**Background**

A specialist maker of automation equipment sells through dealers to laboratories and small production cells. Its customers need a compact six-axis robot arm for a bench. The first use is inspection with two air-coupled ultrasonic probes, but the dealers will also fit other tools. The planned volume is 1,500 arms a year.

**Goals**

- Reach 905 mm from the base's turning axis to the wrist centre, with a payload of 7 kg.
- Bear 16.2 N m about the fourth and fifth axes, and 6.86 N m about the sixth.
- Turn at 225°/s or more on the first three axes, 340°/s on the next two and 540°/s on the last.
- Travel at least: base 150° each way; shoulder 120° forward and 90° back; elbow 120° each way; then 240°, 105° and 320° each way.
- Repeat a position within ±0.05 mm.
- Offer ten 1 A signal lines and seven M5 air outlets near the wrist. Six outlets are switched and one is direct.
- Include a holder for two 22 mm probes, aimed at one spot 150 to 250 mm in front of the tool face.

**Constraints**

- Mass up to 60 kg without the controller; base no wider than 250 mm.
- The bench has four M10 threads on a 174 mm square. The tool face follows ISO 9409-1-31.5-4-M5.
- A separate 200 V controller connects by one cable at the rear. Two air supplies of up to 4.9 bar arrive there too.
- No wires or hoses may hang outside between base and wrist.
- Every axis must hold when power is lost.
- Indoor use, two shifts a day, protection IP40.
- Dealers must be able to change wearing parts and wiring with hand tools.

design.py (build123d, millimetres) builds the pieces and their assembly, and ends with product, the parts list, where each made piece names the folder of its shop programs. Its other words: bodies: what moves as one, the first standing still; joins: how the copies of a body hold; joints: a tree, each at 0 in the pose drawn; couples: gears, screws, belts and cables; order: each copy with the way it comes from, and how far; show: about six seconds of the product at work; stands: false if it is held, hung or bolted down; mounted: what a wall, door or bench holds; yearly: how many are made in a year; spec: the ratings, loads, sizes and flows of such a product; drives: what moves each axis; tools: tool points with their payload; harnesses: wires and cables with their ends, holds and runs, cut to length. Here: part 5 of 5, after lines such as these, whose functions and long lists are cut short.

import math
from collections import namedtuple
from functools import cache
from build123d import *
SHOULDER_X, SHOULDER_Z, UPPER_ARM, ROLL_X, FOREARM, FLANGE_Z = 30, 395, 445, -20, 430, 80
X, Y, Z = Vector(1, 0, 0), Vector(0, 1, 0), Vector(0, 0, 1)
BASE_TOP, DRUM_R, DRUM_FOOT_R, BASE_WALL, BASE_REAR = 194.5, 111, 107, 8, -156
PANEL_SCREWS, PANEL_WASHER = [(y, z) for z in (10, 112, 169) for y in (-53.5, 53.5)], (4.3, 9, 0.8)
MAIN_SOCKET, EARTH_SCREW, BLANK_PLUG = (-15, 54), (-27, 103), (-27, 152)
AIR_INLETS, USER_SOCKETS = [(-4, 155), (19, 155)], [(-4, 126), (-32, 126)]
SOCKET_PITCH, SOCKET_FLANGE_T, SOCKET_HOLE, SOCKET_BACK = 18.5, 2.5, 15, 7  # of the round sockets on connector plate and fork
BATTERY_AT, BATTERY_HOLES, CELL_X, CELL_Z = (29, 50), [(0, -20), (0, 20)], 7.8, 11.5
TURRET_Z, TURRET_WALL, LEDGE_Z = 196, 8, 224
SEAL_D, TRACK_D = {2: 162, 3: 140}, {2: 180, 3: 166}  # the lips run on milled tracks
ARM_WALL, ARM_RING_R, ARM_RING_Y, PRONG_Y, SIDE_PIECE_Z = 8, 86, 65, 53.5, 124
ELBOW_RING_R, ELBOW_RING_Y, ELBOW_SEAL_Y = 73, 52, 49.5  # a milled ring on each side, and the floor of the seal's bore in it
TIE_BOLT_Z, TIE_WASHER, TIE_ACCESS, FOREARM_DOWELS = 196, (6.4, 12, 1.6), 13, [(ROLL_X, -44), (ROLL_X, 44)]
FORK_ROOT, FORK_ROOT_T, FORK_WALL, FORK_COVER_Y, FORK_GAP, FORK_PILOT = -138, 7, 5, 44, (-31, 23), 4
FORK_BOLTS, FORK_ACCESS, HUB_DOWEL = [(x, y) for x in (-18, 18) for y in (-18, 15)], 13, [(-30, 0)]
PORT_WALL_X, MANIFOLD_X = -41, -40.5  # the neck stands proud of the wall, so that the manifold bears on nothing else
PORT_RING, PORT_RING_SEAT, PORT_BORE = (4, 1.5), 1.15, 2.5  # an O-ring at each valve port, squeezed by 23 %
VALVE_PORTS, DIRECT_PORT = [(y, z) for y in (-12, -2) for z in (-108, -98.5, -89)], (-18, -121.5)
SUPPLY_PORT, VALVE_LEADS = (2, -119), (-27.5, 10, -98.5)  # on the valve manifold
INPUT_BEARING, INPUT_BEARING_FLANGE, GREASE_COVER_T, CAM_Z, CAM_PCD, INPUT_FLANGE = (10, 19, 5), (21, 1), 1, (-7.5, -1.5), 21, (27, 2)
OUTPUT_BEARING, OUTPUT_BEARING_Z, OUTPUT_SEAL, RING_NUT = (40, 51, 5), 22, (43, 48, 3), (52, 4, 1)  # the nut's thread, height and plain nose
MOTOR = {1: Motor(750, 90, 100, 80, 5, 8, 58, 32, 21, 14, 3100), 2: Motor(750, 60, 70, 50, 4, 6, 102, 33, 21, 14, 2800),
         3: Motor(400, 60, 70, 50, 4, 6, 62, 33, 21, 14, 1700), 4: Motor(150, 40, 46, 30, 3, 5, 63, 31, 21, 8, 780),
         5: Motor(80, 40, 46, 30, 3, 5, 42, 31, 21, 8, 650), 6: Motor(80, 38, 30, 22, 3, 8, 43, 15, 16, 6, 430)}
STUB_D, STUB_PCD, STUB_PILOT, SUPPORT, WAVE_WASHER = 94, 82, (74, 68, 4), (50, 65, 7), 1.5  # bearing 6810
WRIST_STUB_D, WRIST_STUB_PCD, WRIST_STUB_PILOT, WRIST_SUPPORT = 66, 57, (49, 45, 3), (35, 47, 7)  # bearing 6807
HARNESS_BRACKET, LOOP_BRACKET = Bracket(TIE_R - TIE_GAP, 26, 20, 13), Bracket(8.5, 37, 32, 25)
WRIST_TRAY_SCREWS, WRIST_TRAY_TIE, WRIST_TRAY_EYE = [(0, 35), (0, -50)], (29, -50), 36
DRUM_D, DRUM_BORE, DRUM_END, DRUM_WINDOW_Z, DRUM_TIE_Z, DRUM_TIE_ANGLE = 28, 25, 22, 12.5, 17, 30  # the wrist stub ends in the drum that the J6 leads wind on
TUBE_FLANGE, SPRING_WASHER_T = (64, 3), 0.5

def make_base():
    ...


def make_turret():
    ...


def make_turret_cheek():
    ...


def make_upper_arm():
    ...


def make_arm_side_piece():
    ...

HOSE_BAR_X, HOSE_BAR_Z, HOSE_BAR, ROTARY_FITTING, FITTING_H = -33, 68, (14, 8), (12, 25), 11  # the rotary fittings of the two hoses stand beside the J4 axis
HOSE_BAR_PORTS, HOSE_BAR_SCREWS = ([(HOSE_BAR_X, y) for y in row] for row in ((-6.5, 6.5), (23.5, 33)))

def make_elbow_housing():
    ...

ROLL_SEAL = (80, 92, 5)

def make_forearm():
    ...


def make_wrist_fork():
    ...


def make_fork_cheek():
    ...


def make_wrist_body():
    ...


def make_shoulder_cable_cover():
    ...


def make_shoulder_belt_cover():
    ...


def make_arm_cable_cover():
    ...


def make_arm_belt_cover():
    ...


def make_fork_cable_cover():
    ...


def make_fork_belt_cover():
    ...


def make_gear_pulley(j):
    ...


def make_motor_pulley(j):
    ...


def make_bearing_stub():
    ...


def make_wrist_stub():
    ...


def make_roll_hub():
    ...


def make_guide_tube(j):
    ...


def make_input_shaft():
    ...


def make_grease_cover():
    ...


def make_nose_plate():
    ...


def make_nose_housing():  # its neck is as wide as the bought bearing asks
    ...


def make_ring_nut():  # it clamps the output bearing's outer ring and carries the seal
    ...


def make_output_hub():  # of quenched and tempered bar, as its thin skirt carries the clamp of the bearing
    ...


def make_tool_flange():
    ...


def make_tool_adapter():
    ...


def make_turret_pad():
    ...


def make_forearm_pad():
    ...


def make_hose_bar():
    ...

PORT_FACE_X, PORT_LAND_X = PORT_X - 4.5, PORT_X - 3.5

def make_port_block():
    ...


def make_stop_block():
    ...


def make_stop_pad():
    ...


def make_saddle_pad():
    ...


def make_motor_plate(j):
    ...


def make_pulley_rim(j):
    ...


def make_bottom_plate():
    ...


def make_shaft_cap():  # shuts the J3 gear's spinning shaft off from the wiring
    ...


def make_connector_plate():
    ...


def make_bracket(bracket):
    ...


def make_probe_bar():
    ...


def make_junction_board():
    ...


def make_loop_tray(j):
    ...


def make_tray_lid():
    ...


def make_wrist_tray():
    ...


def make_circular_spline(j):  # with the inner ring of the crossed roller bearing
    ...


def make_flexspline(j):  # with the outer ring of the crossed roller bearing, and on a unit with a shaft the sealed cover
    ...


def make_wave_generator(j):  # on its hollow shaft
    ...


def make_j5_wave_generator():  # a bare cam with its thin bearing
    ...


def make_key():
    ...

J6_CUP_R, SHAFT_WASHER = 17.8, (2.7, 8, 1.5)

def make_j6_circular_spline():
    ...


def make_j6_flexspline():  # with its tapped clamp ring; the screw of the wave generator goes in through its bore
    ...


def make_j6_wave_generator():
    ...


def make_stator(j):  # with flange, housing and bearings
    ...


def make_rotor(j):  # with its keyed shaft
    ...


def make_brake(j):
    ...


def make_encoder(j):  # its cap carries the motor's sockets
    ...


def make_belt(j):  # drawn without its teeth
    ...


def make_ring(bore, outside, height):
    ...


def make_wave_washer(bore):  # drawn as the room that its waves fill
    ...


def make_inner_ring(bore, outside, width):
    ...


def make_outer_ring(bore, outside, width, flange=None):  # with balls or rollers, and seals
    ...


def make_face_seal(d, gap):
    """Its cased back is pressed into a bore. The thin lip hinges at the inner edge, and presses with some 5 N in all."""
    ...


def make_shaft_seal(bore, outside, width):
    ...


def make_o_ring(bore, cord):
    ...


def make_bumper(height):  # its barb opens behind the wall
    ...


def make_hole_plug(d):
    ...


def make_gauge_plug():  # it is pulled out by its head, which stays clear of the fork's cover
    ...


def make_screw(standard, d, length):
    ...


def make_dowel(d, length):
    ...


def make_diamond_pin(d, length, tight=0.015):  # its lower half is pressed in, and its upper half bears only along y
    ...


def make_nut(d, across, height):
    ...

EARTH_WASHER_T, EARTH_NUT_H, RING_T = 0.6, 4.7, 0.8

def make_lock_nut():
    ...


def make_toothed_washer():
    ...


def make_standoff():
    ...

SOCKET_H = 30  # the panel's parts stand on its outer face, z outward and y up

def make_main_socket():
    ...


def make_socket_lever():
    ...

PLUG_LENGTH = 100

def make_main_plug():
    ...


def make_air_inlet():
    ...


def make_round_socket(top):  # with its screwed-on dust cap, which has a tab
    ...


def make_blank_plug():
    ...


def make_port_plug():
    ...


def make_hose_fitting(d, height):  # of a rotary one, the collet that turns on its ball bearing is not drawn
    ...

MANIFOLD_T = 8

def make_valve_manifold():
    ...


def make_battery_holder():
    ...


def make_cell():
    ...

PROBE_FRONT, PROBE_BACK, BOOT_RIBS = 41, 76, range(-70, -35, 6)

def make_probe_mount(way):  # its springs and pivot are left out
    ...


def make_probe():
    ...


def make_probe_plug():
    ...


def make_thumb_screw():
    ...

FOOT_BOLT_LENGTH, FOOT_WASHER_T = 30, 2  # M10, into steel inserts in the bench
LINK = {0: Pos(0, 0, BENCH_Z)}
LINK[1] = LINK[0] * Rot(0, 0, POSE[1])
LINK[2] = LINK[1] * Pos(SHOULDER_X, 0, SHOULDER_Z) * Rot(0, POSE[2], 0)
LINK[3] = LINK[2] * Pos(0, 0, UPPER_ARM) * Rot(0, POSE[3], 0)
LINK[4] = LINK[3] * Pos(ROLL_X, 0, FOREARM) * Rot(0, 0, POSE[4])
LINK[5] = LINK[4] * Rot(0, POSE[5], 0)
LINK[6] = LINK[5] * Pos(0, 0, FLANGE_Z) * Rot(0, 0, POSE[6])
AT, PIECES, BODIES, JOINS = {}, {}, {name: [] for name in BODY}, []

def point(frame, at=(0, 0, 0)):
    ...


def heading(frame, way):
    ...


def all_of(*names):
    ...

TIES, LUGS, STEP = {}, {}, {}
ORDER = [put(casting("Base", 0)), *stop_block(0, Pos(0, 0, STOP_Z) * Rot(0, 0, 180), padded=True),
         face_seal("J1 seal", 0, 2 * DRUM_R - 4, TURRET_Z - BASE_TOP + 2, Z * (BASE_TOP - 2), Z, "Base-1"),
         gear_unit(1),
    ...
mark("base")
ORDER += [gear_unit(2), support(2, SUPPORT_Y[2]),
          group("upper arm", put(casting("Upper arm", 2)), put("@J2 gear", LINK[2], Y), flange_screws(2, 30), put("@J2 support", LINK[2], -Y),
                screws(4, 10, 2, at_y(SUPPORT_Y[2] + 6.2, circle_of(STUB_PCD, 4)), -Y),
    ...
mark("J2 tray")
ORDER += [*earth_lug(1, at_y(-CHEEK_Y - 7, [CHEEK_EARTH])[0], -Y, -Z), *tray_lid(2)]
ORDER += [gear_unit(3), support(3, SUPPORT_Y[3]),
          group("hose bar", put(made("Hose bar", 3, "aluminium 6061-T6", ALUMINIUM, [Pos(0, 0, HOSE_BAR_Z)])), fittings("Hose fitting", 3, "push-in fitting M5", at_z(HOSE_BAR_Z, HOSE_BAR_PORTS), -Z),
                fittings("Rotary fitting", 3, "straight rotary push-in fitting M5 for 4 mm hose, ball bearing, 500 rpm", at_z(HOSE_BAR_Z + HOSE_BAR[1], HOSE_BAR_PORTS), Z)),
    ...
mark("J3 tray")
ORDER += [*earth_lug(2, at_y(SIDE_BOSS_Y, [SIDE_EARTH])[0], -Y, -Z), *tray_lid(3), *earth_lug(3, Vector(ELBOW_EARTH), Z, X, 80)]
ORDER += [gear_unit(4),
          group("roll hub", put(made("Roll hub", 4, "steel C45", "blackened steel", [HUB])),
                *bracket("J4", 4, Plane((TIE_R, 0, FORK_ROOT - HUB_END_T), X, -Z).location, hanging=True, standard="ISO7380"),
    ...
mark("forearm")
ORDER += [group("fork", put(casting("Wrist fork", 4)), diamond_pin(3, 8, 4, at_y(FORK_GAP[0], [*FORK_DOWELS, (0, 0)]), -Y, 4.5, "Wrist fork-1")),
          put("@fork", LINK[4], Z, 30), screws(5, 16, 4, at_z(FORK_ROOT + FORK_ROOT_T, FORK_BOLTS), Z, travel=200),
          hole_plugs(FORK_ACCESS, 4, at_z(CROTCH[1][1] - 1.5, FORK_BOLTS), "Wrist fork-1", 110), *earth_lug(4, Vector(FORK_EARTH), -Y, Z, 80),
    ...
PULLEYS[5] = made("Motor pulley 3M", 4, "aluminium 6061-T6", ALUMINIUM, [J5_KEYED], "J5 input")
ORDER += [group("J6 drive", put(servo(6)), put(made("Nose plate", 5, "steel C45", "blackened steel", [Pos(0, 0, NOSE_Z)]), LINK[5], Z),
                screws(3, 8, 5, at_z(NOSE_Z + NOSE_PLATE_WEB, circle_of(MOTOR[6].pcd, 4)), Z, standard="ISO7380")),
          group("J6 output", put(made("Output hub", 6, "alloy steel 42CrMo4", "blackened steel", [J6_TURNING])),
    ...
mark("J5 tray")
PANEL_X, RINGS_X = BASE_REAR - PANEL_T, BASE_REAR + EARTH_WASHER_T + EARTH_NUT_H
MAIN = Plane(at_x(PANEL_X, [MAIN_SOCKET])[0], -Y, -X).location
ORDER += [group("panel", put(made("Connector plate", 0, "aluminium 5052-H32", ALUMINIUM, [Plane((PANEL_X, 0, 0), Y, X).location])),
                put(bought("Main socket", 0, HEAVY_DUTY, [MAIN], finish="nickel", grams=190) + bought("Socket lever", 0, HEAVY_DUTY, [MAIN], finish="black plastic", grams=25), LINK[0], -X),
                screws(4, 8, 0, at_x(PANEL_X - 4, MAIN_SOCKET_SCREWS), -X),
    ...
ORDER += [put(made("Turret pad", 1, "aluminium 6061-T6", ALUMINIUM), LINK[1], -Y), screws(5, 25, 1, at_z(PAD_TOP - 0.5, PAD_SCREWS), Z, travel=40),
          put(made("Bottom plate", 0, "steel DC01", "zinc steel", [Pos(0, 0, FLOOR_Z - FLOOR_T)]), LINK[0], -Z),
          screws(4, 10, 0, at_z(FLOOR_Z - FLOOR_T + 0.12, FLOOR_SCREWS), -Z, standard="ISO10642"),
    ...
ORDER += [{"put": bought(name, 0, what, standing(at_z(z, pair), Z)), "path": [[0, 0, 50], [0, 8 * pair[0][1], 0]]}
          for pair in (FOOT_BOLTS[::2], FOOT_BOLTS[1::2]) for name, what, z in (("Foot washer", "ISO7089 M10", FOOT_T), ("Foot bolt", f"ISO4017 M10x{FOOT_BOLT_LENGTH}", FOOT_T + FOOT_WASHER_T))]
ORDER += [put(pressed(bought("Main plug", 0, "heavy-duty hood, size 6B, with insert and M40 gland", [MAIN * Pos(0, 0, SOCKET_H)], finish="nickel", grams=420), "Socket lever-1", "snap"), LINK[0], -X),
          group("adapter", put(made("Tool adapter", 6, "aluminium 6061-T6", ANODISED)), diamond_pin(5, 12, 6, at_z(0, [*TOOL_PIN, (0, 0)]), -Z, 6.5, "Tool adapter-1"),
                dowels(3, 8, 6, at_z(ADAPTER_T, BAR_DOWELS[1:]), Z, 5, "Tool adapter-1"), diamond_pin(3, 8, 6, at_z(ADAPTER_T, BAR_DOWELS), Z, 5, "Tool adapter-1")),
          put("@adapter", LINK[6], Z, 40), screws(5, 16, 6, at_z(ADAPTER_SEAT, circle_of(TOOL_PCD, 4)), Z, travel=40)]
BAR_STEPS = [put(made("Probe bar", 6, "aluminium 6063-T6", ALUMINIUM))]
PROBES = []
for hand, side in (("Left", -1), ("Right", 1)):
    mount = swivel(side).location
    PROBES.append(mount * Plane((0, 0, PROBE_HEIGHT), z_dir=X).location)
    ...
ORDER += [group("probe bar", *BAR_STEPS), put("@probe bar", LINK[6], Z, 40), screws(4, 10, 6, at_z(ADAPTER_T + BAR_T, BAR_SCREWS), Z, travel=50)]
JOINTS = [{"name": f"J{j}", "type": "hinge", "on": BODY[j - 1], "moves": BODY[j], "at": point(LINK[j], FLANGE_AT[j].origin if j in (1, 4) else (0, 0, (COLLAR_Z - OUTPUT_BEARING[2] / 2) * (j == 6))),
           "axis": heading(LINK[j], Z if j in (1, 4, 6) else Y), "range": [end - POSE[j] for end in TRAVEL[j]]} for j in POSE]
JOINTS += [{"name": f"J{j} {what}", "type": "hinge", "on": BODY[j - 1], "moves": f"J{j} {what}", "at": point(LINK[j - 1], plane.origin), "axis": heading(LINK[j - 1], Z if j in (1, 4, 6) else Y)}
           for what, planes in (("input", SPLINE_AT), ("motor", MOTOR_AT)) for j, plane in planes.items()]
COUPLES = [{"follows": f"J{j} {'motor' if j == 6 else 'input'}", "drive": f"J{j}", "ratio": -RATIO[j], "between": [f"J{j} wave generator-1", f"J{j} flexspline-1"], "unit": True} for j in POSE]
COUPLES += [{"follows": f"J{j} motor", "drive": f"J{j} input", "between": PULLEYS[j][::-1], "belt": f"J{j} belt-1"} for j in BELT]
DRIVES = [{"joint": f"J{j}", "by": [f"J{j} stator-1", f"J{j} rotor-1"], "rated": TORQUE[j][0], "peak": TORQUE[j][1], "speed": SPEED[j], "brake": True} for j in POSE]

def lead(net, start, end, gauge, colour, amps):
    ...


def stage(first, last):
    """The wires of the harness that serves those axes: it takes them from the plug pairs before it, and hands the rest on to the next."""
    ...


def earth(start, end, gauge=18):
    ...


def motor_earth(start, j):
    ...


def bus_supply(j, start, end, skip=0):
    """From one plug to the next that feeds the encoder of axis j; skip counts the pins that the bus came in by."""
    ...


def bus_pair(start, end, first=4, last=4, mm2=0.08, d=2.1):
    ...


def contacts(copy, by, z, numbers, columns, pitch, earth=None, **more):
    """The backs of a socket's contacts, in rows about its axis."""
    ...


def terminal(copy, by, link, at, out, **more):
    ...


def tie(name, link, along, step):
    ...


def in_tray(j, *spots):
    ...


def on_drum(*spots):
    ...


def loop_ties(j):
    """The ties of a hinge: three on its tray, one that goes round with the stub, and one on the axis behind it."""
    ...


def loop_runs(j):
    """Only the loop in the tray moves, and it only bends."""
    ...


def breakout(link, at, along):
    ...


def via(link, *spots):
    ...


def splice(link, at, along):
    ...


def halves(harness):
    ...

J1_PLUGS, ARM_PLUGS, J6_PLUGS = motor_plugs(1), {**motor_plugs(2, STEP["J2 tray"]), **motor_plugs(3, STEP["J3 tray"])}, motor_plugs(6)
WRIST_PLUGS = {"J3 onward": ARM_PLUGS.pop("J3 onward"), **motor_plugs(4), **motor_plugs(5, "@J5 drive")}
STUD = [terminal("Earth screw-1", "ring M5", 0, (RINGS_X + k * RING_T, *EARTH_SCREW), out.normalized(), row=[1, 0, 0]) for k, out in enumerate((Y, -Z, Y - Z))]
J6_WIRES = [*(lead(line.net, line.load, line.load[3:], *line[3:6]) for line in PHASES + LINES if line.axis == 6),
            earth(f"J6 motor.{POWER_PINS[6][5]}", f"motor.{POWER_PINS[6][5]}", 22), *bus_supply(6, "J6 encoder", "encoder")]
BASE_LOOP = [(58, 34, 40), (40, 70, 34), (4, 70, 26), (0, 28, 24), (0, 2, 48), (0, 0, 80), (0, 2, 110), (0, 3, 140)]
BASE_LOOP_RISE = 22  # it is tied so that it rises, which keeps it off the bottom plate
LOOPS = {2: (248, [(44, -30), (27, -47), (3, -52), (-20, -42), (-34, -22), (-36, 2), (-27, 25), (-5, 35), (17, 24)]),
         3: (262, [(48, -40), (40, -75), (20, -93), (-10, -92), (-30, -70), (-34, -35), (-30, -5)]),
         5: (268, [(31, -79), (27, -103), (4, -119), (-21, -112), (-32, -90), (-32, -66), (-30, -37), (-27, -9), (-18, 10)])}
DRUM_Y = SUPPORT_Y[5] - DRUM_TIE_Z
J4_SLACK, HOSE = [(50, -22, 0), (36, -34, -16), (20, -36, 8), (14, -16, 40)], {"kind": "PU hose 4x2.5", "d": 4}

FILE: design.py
# Where they move, the wires of the trunk lie loose and greased, without a cover, so that each bends or twists by itself.
# J1: 130 mm along the axis and a free loop. J2, J3 and J5: a loop round the axis, tied at both ends, in an acetal tray.
# J4: the wires are tied on the axis at both ends, 327 mm apart and clear of every wall. The two hoses beside them start in rotary fittings, which turn with them.
# The J1 and J4 belts go round the wiring. A new one is slipped over the plugs that part in the base, or over the harness once it is drawn back out of the fork.
# The elbow is wired while it is open, and the J4 motor is plugged while the forearm is held up to 80 mm off.
HARNESSES = [
    {"name": "Panel", "after": STEP["J5 tray"],
     "ends": {"main": contacts("Main socket-1", "lead", SOCKET_H - 8, [*range(1, 19), *range(25, 37)], 6, 4.5, earth=(-11, 20)), "J1 motor": J1_PLUGS["J1 motor"], **halves("Panel"),
              "earth": STUD[0], "J1 earth": STUD[1], "user in": contacts("User socket-1", "solder", -SOCKET_BACK, range(1, 11), 4, 2.5), "valves in": contacts("User socket-2", "solder", -SOCKET_BACK, range(1, 8), 4, 2.5)},
     "holds": {"sockets": breakout(0, (-128, -24, 100), (0, -1, -3)), "box": breakout(0, (-100, -51, 42), X)},
     "runs": [["user in", 50, "sockets"], ["valves in", 45, "sockets"], ["sockets", 85, "box"], ["main", 135, *via(0, (-135, -8, 34)), "box"],
              ["earth", 135, *via(0, (-144, -4, 92), (-138, -22, 62)), "box"], ["J1 earth", 120, *via(0, (-142, -38, 62)), "box"],
              ["box", 60, *via(0, (-76, -62, 30)), "J1 motor"], ["box", 60, "phases out"], ["box", 75, "lines out"]],
     "wires": [earth("main.PE", "earth.1"), motor_earth("J1 earth.1", 1), *stage(1, 1)]},
    {"name": "Arm", "after": STEP["base"],  # this and the next are led on, tied and plugged joint by joint
     "ends": {**halves("Arm"), **ARM_PLUGS, "bus": {"board": "Junction board-1", "ref": "J3"}, "earth": STUD[2], "turret lug": LUGS[1], "arm lug": LUGS[2],
              **{f"air {k}": terminal(f"Air inlet-{k}", "fitting", 0, (PANEL_X + 10, *at), X) for k, at in enumerate(AIR_INLETS, 1)},
              "shoulder": splice(1, (-45, -86, 256), Z), "split": splice(2, (-38, -74, 228), (0, -1, 4))},
     "holds": {"panel": breakout(0, (-116, -32, 96), (1, -2, -1)), "front": breakout(0, (30, -54, 42), (3, 2, 0)), "base": tie("base", 0, Y.rotate(Axis.X, BASE_LOOP_RISE), "base"), "J1": tie("J1", 1, Z, "base"),
               **loop_ties(2), "prong": tie("prong", 2, Z, "J3 tray")},
     "runs": [["air 1", 90, *via(0, (-126, -8, 140)), "panel"], ["air 2", 105, *via(0, (-122, 6, 145)), "panel"], ["bus", 75, "panel"], ["earth", 60, *via(0, (-138, -8, 88)), "panel"],
              ["panel", 175, *via(0, (-96, -52, 84), (-30, -64, 72)), "front"], ["phases in", 55, "front"], ["lines in", 65, "front"], {"via": ["front", 60, "base"], "cover": "braid"},
              ["base", 345, *via(0, *BASE_LOOP), "J1"],
              {"via": ["J1", 150, *via(1, (-2, -9, 202), (-14, -40, 215), (-26, -68, 218), (-34, -82, 236)), "shoulder"], "cover": "braid"}, ["shoulder", 65, *via(1, (-28, -100, 262)), "J2 motor"],
              ["shoulder", 70, *via(1, (-24, -99, 276)), "J2 encoder"], ["shoulder", 75, *via(1, (-24, -99, 284)), "J2 onward"], ["shoulder", 50, "turret lug"],
              {"via": ["shoulder", 135, "J2 in"], "cover": "braid"}, *loop_runs(2),
              {"via": ["J2", 200, *via(2, (-3, -6, 24), (-16, -20, 100)), "prong"], "cover": "braid"},
              ["prong", 115, *via(2, (-14, -62, 208), (-10, -70, 238)), "J3 motor"], ["prong", 135, *via(2, (-20, -62, 212), (-22, -66, 254)), "J3 encoder"],
              {"via": ["prong", 90, "split"], "cover": "braid"}, ["split", 105, *via(2, (-20, -84, 254), (14, -72, 262)), "arm lug"],
              ["split", 65, "phases out"], ["split", 65, "lines out"], ["split", 69, "union 1"], ["split", 69, "union 2"]],
     "wires": [*stage(2, 3), earth("earth.1", "shoulder.1"), earth("shoulder.1", "turret lug.1"), motor_earth("shoulder.1", 2),
               earth("shoulder.1", "split.1"), earth("split.1", "arm lug.1"), motor_earth("split.1", 3), earth("split.1", "phases out.10"),
               *bus_supply(2, "bus", "J2 encoder"), *bus_supply(3, "J2 onward", "J3 encoder")],
     "cables": [bus_pair("bus", "J2 encoder"), bus_pair("J2 onward", "J3 encoder"),
                *({**HOSE, "from": f"air {k}", "to": f"union {k}"} for k in (1, 2))]},  # the unswitched line is 4 mm like the others
    {"name": "Wrist", "after": STEP["J3 tray"],
     "ends": {**halves("Wrist"), **WRIST_PLUGS, "elbow lug": LUGS[3], "fork lug": LUGS[4], "elbow": splice(3, (30, -14, 10), (3, -1, 1)), "fork": splice(4, (18, -8, -112), (3, -2, 0)),
              "user out": contacts("Signal socket-1", "solder", -SOCKET_BACK, range(1, 11), 4, 2.5, fitted_in_place=True, after="Signal socket-1"),
              "valves": terminal("Valve manifold-1", "JST ZH 7", 4, VALVE_LEADS, Y, row=heading(LINK[4], Z), fitted_in_place=True, after="Valve manifold-1"),
              **{f"bar {k}": terminal(f"Hose fitting-{k}", "fitting", 3, (*at, HOSE_BAR_Z - FITTING_H), -Z) for k, at in enumerate(HOSE_BAR_PORTS, 1)}},
     "holds": {"cover": breakout(2, (12, -79, 326), (2, 0, 1)), **loop_ties(3), "roll": tie("roll", 3, Z, "J3 tray"), "J4": tie("J4", 4, Z, "forearm"),
               "tails": breakout(4, (-25, -30, -78), (0, -1, 4))},
     "runs": [["phases in", 55, "cover"], ["lines in", 62, "cover"], ["union 1", 83, "cover"], ["union 2", 80, "cover"], ["J3 onward", 85, *via(2, (-12, -76, 300)), "cover"],
              {"via": ["cover", 102, *via(2, (35, -76, 355)), "J3 in"], "cover": "braid"}, *loop_runs(3),
              ["J3", 43, *via(3, (10, -10, 5)), "elbow"], ["elbow", 150, *via(3, *J4_SLACK), "J4 motor"], ["elbow", 150, *via(3, *J4_SLACK), "J4 encoder"],
              ["elbow", 150, *via(3, (34, -30, 40), (0, -34, 74), (-26, -22, 100)), "elbow lug"],
              {"via": ["J3", 150, *via(3, (16, -5, -2), (34, -2, -22), (24, -2, -46), (-2, -2, -50)), "roll"], "cover": "braid"},
              ["roll", 328, "J4"], ["roll", 88, "bar 1"], ["roll", 88, "bar 2"],
              ["J4", 65, *via(4, (-6, 10, -116), (-20, 22, -120)), "user out"], ["J4", 65, *via(4, (-10, 18, -108), (-26, 22, -103)), "valves"],
              ["J4", 27, "fork"], ["fork", 50, *via(4, (32, -24, -110)), "J5 motor"], ["fork", 90, *via(4, (20, -26, -114), (-6, -32, -116), (-24, -37, -108)), "J5 encoder"],
              ["fork", 80, *via(4, (34, -6, -100), (32, 20, -92)), "fork lug"], ["fork", 90, *via(4, (22, -24, -110), (-4, -27, -108), (-23, -28, -96)), "tails"],
              ["tails", 55, *via(4, (-17, -44, -58), (-14, -49, -46)), "J6 motor"], ["tails", 65, *via(4, (-17, -44, -58), (-15, -48, -40)), "J6 encoder"]],
     "wires": [*stage(4, 6), earth("phases in.10", "elbow.1"), earth("elbow.1", "elbow lug.1"), motor_earth("elbow.1", 4),
               earth("elbow.1", "fork.1"), earth("fork.1", "fork lug.1"), motor_earth("fork.1", 5), motor_earth("fork.1", 6),
               *bus_supply(4, "J3 onward", "J4 encoder"), *bus_supply(5, "J4 encoder", "J5 encoder", 6), *bus_supply(6, "J5 encoder", "J6 encoder", 6)],
     "cables": [bus_pair("J3 onward", "J4 encoder"), bus_pair("J4 encoder", "J5 encoder", 10), bus_pair("J5 encoder", "J6 encoder", 10),
                *({**HOSE, "from": f"union {k}", "to": f"bar {k}"} for k in (1, 2))]},
    {"name": "Roll hoses", "after": STEP["J3 tray"],  # they turn freely in their rotary fittings, so J4 does not twist them
     "ends": {**{f"swivel {k}": terminal(f"Rotary fitting-{k}", "fitting", 3, (*at, HOSE_BAR_Z + HOSE_BAR[1] + ROTARY_FITTING[1]), Z) for k, at in enumerate(HOSE_BAR_PORTS, 1)},
              "valve air": terminal("Valve manifold-1", "fitting", 4, (MANIFOLD_X + MANIFOLD_T, *SUPPLY_PORT), X, after="Signal socket-1"),
              "direct air": terminal("Hose fitting-3", "fitting", 4, (MANIFOLD_X + FITTING_H, *DIRECT_PORT), X, after="Signal socket-1")},
     "holds": {"J4 air": {**tie("J4", 4, Z, "forearm"), "at": point(LINK[4], (3, -7, FORK_ROOT + 1.5))}},
     "runs": [["swivel 1", 200, *via(3, (ROLL_X, -5.5, 190), (ROLL_X + 5, -2.5, 245)), "J4 air"], ["swivel 2", 200, *via(3, (ROLL_X - 4.5, -3, 190), (ROLL_X + 1, -5.5, 245)), "J4 air"],
              ["J4 air", 51, *via(4, (-8, -1, -119)), "valve air"], ["J4 air", 48, *via(4, (-8, -15, -120)), "direct air"]],
     "cables": [{**HOSE, "from": "swivel 1", "to": "valve air"}, {**HOSE, "from": "swivel 2", "to": "direct air"}]},
    {"name": "J6 jumper", "after": "Tool flange-1",  # plugged into the motor before the stub goes on; a spare of its own, changed under the fork's cover
     "ends": {**halves("J6 jumper"), **{name[3:]: plug for name, plug in J6_PLUGS.items()}},
     "holds": {"stub": {"body": "wrist", **breakout(5, *on_drum((-4, -47, -4.5), (-4, 5, 7)))}, "drum": {"tie": "Wrist stub-1", "after": STEP["J5 tray"], **breakout(5, *on_drum((DRUM_D / 2 + 2.6, DRUM_Y, 0), Z))},
               "tray": {"tie": "Wrist tray-1", "after": STEP["J5 tray"], "at": in_tray(5, WRIST_TRAY_TIE)[0], "along": heading(LINK[4], -Z)}},
     "runs": [["motor", 24, "stub"], ["encoder", 30, "stub"], ["J6 motor", 25, "tray"], ["J6 encoder", 34, "tray"],
              {"via": ["tray", LOOPS[5][0], *in_tray(5, *LOOPS[5][1]), "drum", 30, *via(5, *on_drum((7, -50, -10))), "stub"], "cover": "sleeve"}],
     "wires": J6_WIRES, "cables": [bus_pair("J6 encoder", "encoder", mm2=0.05, d=1.6)]},
    {"name": "Encoder feed", "after": "Junction board-1", "ends": {"main": contacts("Main socket-1", "lead", SOCKET_H - 8, range(37, 42), 6, 4.5), "board": {"board": "Junction board-1", "ref": "J1"}},
     "runs": [["main", 110, *via(0, (-140, -2, 76), (-122, 12, 100)), "board"]],
     "wires": [lead("+24V", "main.37", "board.1", 24, "red", 0.11), lead("GND", "main.38", "board.2", 24, "black", 0.11)], "cables": [bus_pair("main", "board", 39, 3)]},
    {"name": "J1 encoder", "after": STEP["J5 tray"], "ends": {"board": {"board": "Junction board-1", "ref": "J2"}, "J1 encoder": J1_PLUGS["J1 encoder"]},
     "runs": [["board", 150, *via(0, (-114, 28, 100), (-118, 14, 40)), "J1 encoder"]], "wires": bus_supply(1, "board", "J1 encoder"), "cables": [bus_pair("board", "J1 encoder")]},
    {"name": "Cells", "after": "Battery holder-1",
     "ends": {"holder": terminal("Battery holder-1", "lead", 0, (BASE_REAR + CELL_Z + 2.3, BATTERY_AT[0], BATTERY_AT[1] + 27), X, row=[0, 1, 0], pitch=2), "board": {"board": "Junction board-1", "ref": "J4"}},
     "runs": [["holder", 45, "board"]], "wires": [[net, f"holder.{n}", f"board.{n}", f"AWG26 {colour}", 0.001] for n, (net, colour) in enumerate((("CELL1", "red"), ("GND", "black"), ("CELL2", "orange")), 1)]},
    {"name": "Controller cable", "ends": {"plug": {"on": "Main socket-1", "drawn": "Main plug-1", "by": "heavy-duty", "at": point(LINK[0] * MAIN, (0, 0, SOCKET_H + PLUG_LENGTH)), "out": [-1, 0, 0]},
                                          "controller": {"by": "open", "at": point(LINK[0], (-385, MAIN_SOCKET[0], 10)), "out": [0.65, 0, 0.76]}},
     "runs": [["plug", 109, "controller"]], "cables": [{"kind": "motor and encoder cable", "d": 19, "from": "plug", "to": "controller"}]},
    *({"name": f"Probe lead {k}", "ends": {"plug": {"on": f"Probe-{k}", "drawn": f"Probe plug-{k}", "by": "BNC", "at": point(probe, (0, 0, -PROBE_BACK)), "out": heading(probe, -Z)},
                                           "instrument": {"by": "open", "body": "flange", "at": point(LINK[0], way[-1]), "out": out}},
       "runs": [["plug", length, *via(0, *way[:-1]), "instrument"]], "cables": [{"kind": "coax", "d": 3, "from": "plug", "to": "instrument"}]}
      for k, probe, length, way, out in ((1, LINK[6] * PROBES[0], 197, [[32, -195, 300], [-6, -165, 293], [-11, -175, 232], [14, -197, 214]], [-0.7, 0.7, 0.2]),
                                         (2, LINK[6] * PROBES[1], 297, [[194, -474, 288], [230, -476, 266], [266, -478, 208], [300, -480, 60]], [-0.15, 0, 1])))]


def copies(places, piece):
    return [at * piece for at in places]


if __name__ == "__main__":
    assembly = Compound(children=[
        AT["Base"][0] * make_base(),  # Base-1
        *copies(AT["Stop block"], make_stop_block()),  # Stop block
        *copies(AT["Stop pad"], make_stop_pad()),  # Stop pad
        AT["J1 seal"][0] * make_face_seal(2 * DRUM_R - 4, TURRET_Z - BASE_TOP + 2),  # J1 seal-1
        AT["J1 circular spline"][0] * make_circular_spline(1),  # J1 circular spline-1
        AT["J1 flexspline"][0] * make_flexspline(1),  # J1 flexspline-1
        AT["J1 wave generator"][0] * make_wave_generator(1),  # J1 wave generator-1
        AT["Gear pulley 32"][0] * make_gear_pulley(1),  # Gear pulley 32-1
        AT["Gear pulley 32 large"][0] * make_gear_pulley(2),  # Gear pulley 32 large-1
        AT["J1 guide tube"][0] * make_guide_tube(1),  # J1 guide tube-1
        *copies(AT["Harness bracket"], make_bracket(HARNESS_BRACKET)),  # Harness bracket
        *copies(AT["Loop bracket"], make_bracket(LOOP_BRACKET)),  # Loop bracket
        AT["J2 tray"][0] * make_loop_tray(2),  # J2 tray-1
        AT["J3 tray"][0] * make_loop_tray(3),  # J3 tray-1
        *copies(AT["Tray lid"], make_tray_lid()),  # Tray lid
        AT["Turret"][0] * make_turret(),  # Turret-1
        *copies(AT["Saddle pad"], make_saddle_pad()),  # Saddle pad
        *copies(AT["Motor pulley 5M"], make_motor_pulley(1)),  # Motor pulley 5M
        AT["J1 stator"][0] * make_stator(1),  # J1 stator-1
        AT["J1 brake"][0] * make_brake(1),  # J1 brake-1
        AT["J1 encoder"][0] * make_encoder(1),  # J1 encoder-1
        AT["J1 rotor"][0] * make_rotor(1),  # J1 rotor-1
        AT["Motor plate 90"][0] * make_motor_plate(1),  # Motor plate 90-1
        AT["J1 belt"][0] * make_belt(1),  # J1 belt-1
        *copies(AT["Pulley rim 5M"], make_pulley_rim(1)),  # Pulley rim 5M
        AT["J2 circular spline"][0] * make_circular_spline(2),  # J2 circular spline-1
        AT["J2 flexspline"][0] * make_flexspline(2),  # J2 flexspline-1
        AT["J2 wave generator"][0] * make_wave_generator(2),  # J2 wave generator-1
        *copies(AT["Bearing stub"], make_bearing_stub()),  # Bearing stub
        *copies(AT["Bearing 6810 inner ring"], make_inner_ring(*SUPPORT)),  # Bearing 6810 inner ring
        *copies(AT["Bearing 6810 outer ring"], make_outer_ring(*SUPPORT)),  # Bearing 6810 outer ring
        *copies(AT["Spring washer"], make_ring(4.3, 9, SPRING_WASHER_T)),  # Spring washer
        AT["Upper arm"][0] * make_upper_arm(),  # Upper arm-1
        *copies(AT["J2 seal"], make_face_seal(SEAL_D[2], 3)),  # J2 seal
        *copies(AT["Bumper 4.5"], make_bumper(4.5)),  # Bumper 4.5
        AT["J2 stator"][0] * make_stator(2),  # J2 stator-1
        AT["J2 brake"][0] * make_brake(2),  # J2 brake-1
        AT["J2 encoder"][0] * make_encoder(2),  # J2 encoder-1
        AT["J2 rotor"][0] * make_rotor(2),  # J2 rotor-1
        *copies(AT["Motor plate 60"], make_motor_plate(2)),  # Motor plate 60
        AT["J2 belt"][0] * make_belt(2),  # J2 belt-1
        AT["Turret cheek"][0] * make_turret_cheek(),  # Turret cheek-1
        *copies(AT["Wave washer 65"], make_wave_washer(SUPPORT[1])),  # Wave washer 65
        AT["J3 circular spline"][0] * make_circular_spline(3),  # J3 circular spline-1
        AT["J3 flexspline"][0] * make_flexspline(3),  # J3 flexspline-1
        AT["J3 wave generator"][0] * make_wave_generator(3),  # J3 wave generator-1
        AT["Gear pulley 25"][0] * make_gear_pulley(3),  # Gear pulley 25-1
        AT["Shaft cap"][0] * make_shaft_cap(),  # Shaft cap-1
        AT["Elbow housing"][0] * make_elbow_housing(),  # Elbow housing-1
        *copies(AT["J3 seal"], make_face_seal(SEAL_D[3], PRONG_Y - ELBOW_SEAL_Y)),  # J3 seal
        *copies(AT["Forearm pad"], make_forearm_pad()),  # Forearm pad
        AT["J3 stator"][0] * make_stator(3),  # J3 stator-1
        AT["J3 brake"][0] * make_brake(3),  # J3 brake-1
        AT["J3 encoder"][0] * make_encoder(3),  # J3 encoder-1
        AT["J3 rotor"][0] * make_rotor(3),  # J3 rotor-1
        AT["J3 belt"][0] * make_belt(3),  # J3 belt-1
        AT["Arm side piece"][0] * make_arm_side_piece(),  # Arm side piece-1
        AT["J4 circular spline"][0] * make_circular_spline(4),  # J4 circular spline-1
        AT["J4 flexspline"][0] * make_flexspline(4),  # J4 flexspline-1
        AT["J4 wave generator"][0] * make_wave_generator(4),  # J4 wave generator-1
        AT["Gear pulley 17"][0] * make_gear_pulley(4),  # Gear pulley 17-1
        AT["J4 guide tube"][0] * make_guide_tube(4),  # J4 guide tube-1
        AT["Roll hub"][0] * make_roll_hub(),  # Roll hub-1
        *copies(AT["Motor pulley 3M"], make_motor_pulley(4)),  # Motor pulley 3M
        AT["J4 stator"][0] * make_stator(4),  # J4 stator-1
        AT["J4 brake"][0] * make_brake(4),  # J4 brake-1
        AT["J4 encoder"][0] * make_encoder(4),  # J4 encoder-1
        AT["J4 rotor"][0] * make_rotor(4),  # J4 rotor-1
        *copies(AT["Motor plate 40"], make_motor_plate(4)),  # Motor plate 40
        AT["J4 belt"][0] * make_belt(4),  # J4 belt-1
        *copies(AT["Pulley rim 3M"], make_pulley_rim(4)),  # Pulley rim 3M
        AT["Forearm"][0] * make_forearm(),  # Forearm-1
        AT["J4 seal"][0] * make_shaft_seal(*ROLL_SEAL),  # J4 seal-1
        *copies(AT["Tie washer"], make_ring(*TIE_WASHER)),  # Tie washer
        AT["Wrist fork"][0] * make_wrist_fork(),  # Wrist fork-1
        *copies(AT["Hole plug 13"], make_hole_plug(FORK_ACCESS)),  # Hole plug 13
        AT["Gauge plug"][0] * make_gauge_plug(),  # Gauge plug-1
        AT["Port block"][0] * make_port_block(),  # Port block-1
        *copies(AT["Hose fitting"], make_hose_fitting(8, FITTING_H)),  # Hose fitting
        *copies(AT["Rotary fitting"], make_hose_fitting(*ROTARY_FITTING)),  # Rotary fitting
        AT["Hose bar"][0] * make_hose_bar(),  # Hose bar-1
        *copies(AT["Port plug"], make_port_plug()),  # Port plug

        *copies(AT["Port O-ring"], make_o_ring(*PORT_RING)),  # Port O-ring
        AT["Valve manifold"][0] * make_valve_manifold(),  # Valve manifold-1
        AT["Signal socket"][0] * make_round_socket(15),  # Signal socket-1
        AT["J6 stator"][0] * make_stator(6),  # J6 stator-1
        AT["J6 brake"][0] * make_brake(6),  # J6 brake-1
        AT["J6 encoder"][0] * make_encoder(6),  # J6 encoder-1
        AT["J6 rotor"][0] * make_rotor(6),  # J6 rotor-1
        AT["Nose plate"][0] * make_nose_plate(),  # Nose plate-1
        AT["J6 circular spline"][0] * make_j6_circular_spline(),  # J6 circular spline-1
        AT["J6 flexspline"][0] * make_j6_flexspline(),  # J6 flexspline-1
        AT["J6 wave generator"][0] * make_j6_wave_generator(),  # J6 wave generator-1
        AT["Shaft washer"][0] * make_ring(*SHAFT_WASHER),  # Shaft washer-1
        AT["J5 circular spline"][0] * make_circular_spline(5),  # J5 circular spline-1
        AT["J5 flexspline"][0] * make_flexspline(5),  # J5 flexspline-1
        AT["J5 wave generator"][0] * make_j5_wave_generator(),  # J5 wave generator-1
        AT["Input shaft"][0] * make_input_shaft(),  # Input shaft-1
        AT["Shaft key"][0] * make_key(),  # Shaft key-1
        AT["Bearing 6800 inner ring"][0] * make_inner_ring(*INPUT_BEARING),  # Bearing 6800 inner ring-1
        AT["Bearing 6800 outer ring"][0] * make_outer_ring(*INPUT_BEARING),  # Bearing 6800 outer ring-1
        AT["Bearing F6800 inner ring"][0] * make_inner_ring(*INPUT_BEARING),  # Bearing F6800 inner ring-1
        AT["Bearing F6800 outer ring"][0] * make_outer_ring(*INPUT_BEARING, INPUT_BEARING_FLANGE),  # Bearing F6800 outer ring-1
        AT["Wave washer 19"][0] * make_wave_washer(INPUT_BEARING[1]),  # Wave washer 19-1
        AT["Grease cover"][0] * make_grease_cover(),  # Grease cover-1
        AT["Wrist stub"][0] * make_wrist_stub(),  # Wrist stub-1
        AT["Bearing 6807 inner ring"][0] * make_inner_ring(*WRIST_SUPPORT),  # Bearing 6807 inner ring-1
        AT["Bearing 6807 outer ring"][0] * make_outer_ring(*WRIST_SUPPORT),  # Bearing 6807 outer ring-1
        AT["Wrist body"][0] * make_wrist_body(),  # Wrist body-1
        AT["Nose housing"][0] * make_nose_housing(),  # Nose housing-1
        AT["Output hub"][0] * make_output_hub(),  # Output hub-1
        AT["Output bearing inner ring"][0] * make_inner_ring(*OUTPUT_BEARING),  # Output bearing inner ring-1
        AT["Output bearing outer ring"][0] * make_outer_ring(*OUTPUT_BEARING),  # Output bearing outer ring-1
        AT["Ring nut"][0] * make_ring_nut(),  # Ring nut-1
        AT["J6 seal"][0] * make_shaft_seal(*OUTPUT_SEAL),  # J6 seal-1
        AT["Tool flange"][0] * make_tool_flange(),  # Tool flange-1
        AT["J5 stator"][0] * make_stator(5),  # J5 stator-1
        AT["J5 brake"][0] * make_brake(5),  # J5 brake-1
        AT["J5 encoder"][0] * make_encoder(5),  # J5 encoder-1
        AT["J5 rotor"][0] * make_rotor(5),  # J5 rotor-1
        AT["J5 belt"][0] * make_belt(5),  # J5 belt-1
        AT["Fork cheek"][0] * make_fork_cheek(),  # Fork cheek-1
        AT["Wave washer 47"][0] * make_wave_washer(WRIST_SUPPORT[1]),  # Wave washer 47-1
        AT["Wrist tray"][0] * make_wrist_tray(),  # Wrist tray-1
        AT["Connector plate"][0] * make_connector_plate(),  # Connector plate-1
        AT["Main socket"][0] * make_main_socket(),  # Main socket-1
        AT["Socket lever"][0] * make_socket_lever(),  # Socket lever-1
        *copies(AT["Air inlet"], make_air_inlet()),  # Air inlet
        *copies(AT["User socket"], make_round_socket(11)),  # User socket
        *copies(AT["Inlet nut"], make_nut(14, 17, 5)),  # Inlet nut
        *copies(AT["Panel washer"], make_ring(*PANEL_WASHER)),  # Panel washer
        AT["Blanking plug"][0] * make_blank_plug(),  # Blanking plug-1
        AT["Earth screw"][0] * make_screw("ISO4762", 5, 20),  # Earth screw-1
        AT["Toothed washer"][0] * make_toothed_washer(),  # Toothed washer-1
        AT["Earth nut"][0] * make_nut(5, 8, EARTH_NUT_H),  # Earth nut-1
        AT["Earth lock nut"][0] * make_lock_nut(),  # Earth lock nut-1
        *copies(AT["Standoff"], make_standoff()),  # Standoff
        AT["Junction board"][0] * make_junction_board(),  # Junction board-1
        AT["Battery holder"][0] * make_battery_holder(),  # Battery holder-1
        *copies(AT["Backup cell"], make_cell()),  # Backup cell
        AT["Turret pad"][0] * make_turret_pad(),  # Turret pad-1
        AT["Bottom plate"][0] * make_bottom_plate(),  # Bottom plate-1
        AT["Shoulder cable cover"][0] * make_shoulder_cable_cover(),  # Shoulder cable cover-1
        AT["Shoulder belt cover"][0] * make_shoulder_belt_cover(),  # Shoulder belt cover-1
        AT["Arm cable cover"][0] * make_arm_cable_cover(),  # Arm cable cover-1
        AT["Arm belt cover"][0] * make_arm_belt_cover(),  # Arm belt cover-1
        AT["Fork cable cover"][0] * make_fork_cable_cover(),  # Fork cable cover-1
        AT["Fork belt cover"][0] * make_fork_belt_cover(),  # Fork belt cover-1
        AT["Top spacer"][0] * make_ring(8.4, 13, 7),  # Top spacer-1
        *copies(AT["Foot washer"], make_ring(10.5, 20, 2)),  # Foot washer
        *copies(AT["Foot bolt"], make_screw("ISO4017", 10, FOOT_BOLT_LENGTH)),  # Foot bolt
        AT["Main plug"][0] * make_main_plug(),  # Main plug-1
        AT["Tool adapter"][0] * make_tool_adapter(),  # Tool adapter-1
        AT["Probe bar"][0] * make_probe_bar(),  # Probe bar-1
        *copies(AT["Probe"], make_probe()),  # Probe
        AT["Left probe mount"][0] * make_probe_mount(-1),  # Left probe mount-1
        *copies(AT["Thumb screw"], make_thumb_screw()),  # Thumb screw
        *copies(AT["Probe plug"], make_probe_plug()),  # Probe plug
        AT["Right probe mount"][0] * make_probe_mount(1),  # Right probe mount-1
        *copies(AT["Button screw M3x16"], make_screw("ISO7380", 3, 16)),  # Button screw M3x16
        *copies(AT["Button screw M3x20"], make_screw("ISO7380", 3, 20)),  # Button screw M3x20
        *copies(AT["Button screw M3x6"], make_screw("ISO7380", 3, 6)),  # Button screw M3x6
        *copies(AT["Button screw M3x8"], make_screw("ISO7380", 3, 8)),  # Button screw M3x8
        *copies(AT["Button screw M4x6"], make_screw("ISO7380", 4, 6)),  # Button screw M4x6
        *copies(AT["Button screw M4x8"], make_screw("ISO7380", 4, 8)),  # Button screw M4x8
        *copies(AT["Button screw M5x12"], make_screw("ISO7380", 5, 12)),  # Button screw M5x12
        *copies(AT["Cap screw M2.5x6"], make_screw("ISO4762", 2.5, 6)),  # Cap screw M2.5x6
        AT["Cap screw M2.5x8"][0] * make_screw("ISO4762", 2.5, 8),  # Cap screw M2.5x8-1
        *copies(AT["Cap screw M3x10"], make_screw("ISO4762", 3, 10)),  # Cap screw M3x10
        *copies(AT["Cap screw M3x12"], make_screw("ISO4762", 3, 12)),  # Cap screw M3x12
        *copies(AT["Cap screw M3x16"], make_screw("ISO4762", 3, 16)),  # Cap screw M3x16
        *copies(AT["Cap screw M3x20"], make_screw("ISO4762", 3, 20)),  # Cap screw M3x20
        *copies(AT["Cap screw M3x25"], make_screw("ISO4762", 3, 25)),  # Cap screw M3x25
        *copies(AT["Cap screw M3x8"], make_screw("ISO4762", 3, 8)),  # Cap screw M3x8
        *copies(AT["Cap screw M4x10"], make_screw("ISO4762", 4, 10)),  # Cap screw M4x10
        *copies(AT["Cap screw M4x12"], make_screw("ISO4762", 4, 12)),  # Cap screw M4x12
        *copies(AT["Cap screw M4x16"], make_screw("ISO4762", 4, 16)),  # Cap screw M4x16
        *copies(AT["Cap screw M4x25"], make_screw("ISO4762", 4, 25)),  # Cap screw M4x25
        *copies(AT["Cap screw M4x6"], make_screw("ISO4762", 4, 6)),  # Cap screw M4x6
        *copies(AT["Cap screw M4x8"], make_screw("ISO4762", 4, 8)),  # Cap screw M4x8
        *copies(AT["Cap screw M5x12"], make_screw("ISO4762", 5, 12)),  # Cap screw M5x12
        *copies(AT["Cap screw M5x14"], make_screw("ISO4762", 5, 14)),  # Cap screw M5x14
        *copies(AT["Cap screw M5x16"], make_screw("ISO4762", 5, 16)),  # Cap screw M5x16
        *copies(AT["Cap screw M5x20"], make_screw("ISO4762", 5, 20)),  # Cap screw M5x20
        *copies(AT["Cap screw M5x25"], make_screw("ISO4762", 5, 25)),  # Cap screw M5x25
        *copies(AT["Cap screw M5x30"], make_screw("ISO4762", 5, 30)),  # Cap screw M5x30
        *copies(AT["Cap screw M6x100"], make_screw("ISO4762", 6, 100)),  # Cap screw M6x100
        *copies(AT["Cap screw M6x16"], make_screw("ISO4762", 6, 16)),  # Cap screw M6x16
        AT["Cap screw M6x20"][0] * make_screw("ISO4762", 6, 20),  # Cap screw M6x20-1
        *copies(AT["Cap screw M6x25"], make_screw("ISO4762", 6, 25)),  # Cap screw M6x25
        *copies(AT["Cap screw M6x35"], make_screw("ISO4762", 6, 35)),  # Cap screw M6x35
        *copies(AT["Cap screw M8x16"], make_screw("ISO4762", 8, 16)),  # Cap screw M8x16
        AT["Cap screw M8x20"][0] * make_screw("ISO4762", 8, 20),  # Cap screw M8x20-1
        *copies(AT["Countersunk screw M3x10"], make_screw("ISO10642", 3, 10)),  # Countersunk screw M3x10
        *copies(AT["Countersunk screw M3x8"], make_screw("ISO10642", 3, 8)),  # Countersunk screw M3x8
        *copies(AT["Countersunk screw M4x10"], make_screw("ISO10642", 4, 10)),  # Countersunk screw M4x10
        *copies(AT["Dowel 3x8"], make_dowel(3, 8)),  # Dowel 3x8
        *copies(AT["Dowel 5x12"], make_dowel(5, 12)),  # Dowel 5x12
        *copies(AT["Diamond pin 3x8"], make_diamond_pin(3, 8)),  # Diamond pin 3x8
        *copies(AT["Diamond pin 5x12"], make_diamond_pin(5, 12)),  # Diamond pin 5x12
    ])

product = {
    "name": "Six-axis robot arm, 905 mm, 7 kg",
    "yearly": 1500,
    "pieces": PIECES, "bodies": BODIES, "joins": JOINS, "joints": JOINTS, "couples": COUPLES, "drives": DRIVES, "order": ORDER, "harnesses": HARNESSES,
    "tools": [{"on": "Tool flange-1", "at": point(LINK[6]), "payload_kg": 7}],
    "stands": False, "mounted": ["Base-1", *all_of("Foot bolt")],  # the bolts go down into the bench
    "show": [{"move": {"J2": 7, "J3": -15, "J5": 20, "J6": 10}, "seconds": 1},
             {"move": {"J2": -28, "J3": -45, "J4": -90, "J5": 112, "J6": 90}, "seconds": 1.3},
             {"move": {"J1": 90, "J2": -5, "J3": -50, "J5": 108, "J6": -90}, "seconds": 1.3},
             {"move": {"J1": 60, "J4": -150, "J5": 130, "J6": -30}, "seconds": 1},
             {"move": {"J1": 0, "J2": -10, "J3": -25, "J4": 0, "J5": 0, "J6": 0}, "seconds": 1.3},
             {"move": {"J2": 0, "J3": 0}, "seconds": 0.7}],
    "spec": {"grams": 51000 + 700 + 420,
             "volts": 200, "watts": sum(motor.watts for motor in MOTOR.values()), "ip": 40, "mates": [["Tool flange-1", "PCD 31.5"]],
             "flows": [{"of": "air", "bar": 4.9, "in": point(LINK[0], (PANEL_X - 12, *AIR_INLETS[0])), "out": point(LINK[4], (MANIFOLD_X + 4, *SUPPLY_PORT)), "bore": 2},  # to the valves
                       {"of": "air", "bar": 4.9, "in": point(LINK[0], (PANEL_X - 12, *AIR_INLETS[1])), "out": point(LINK[4], (PORT_FACE_X + 4.5, *DIRECT_PORT)), "bore": 2}],  # the unswitched line
             "loads": [{"on": "Tool flange-1", "newtons": 69, "way": [0, 0, -1]},
                       {"joint": "J4", "newton_metres": 16.2}, {"joint": "J5", "newton_metres": 16.2}, {"joint": "J6", "newton_metres": 6.86}]},
}
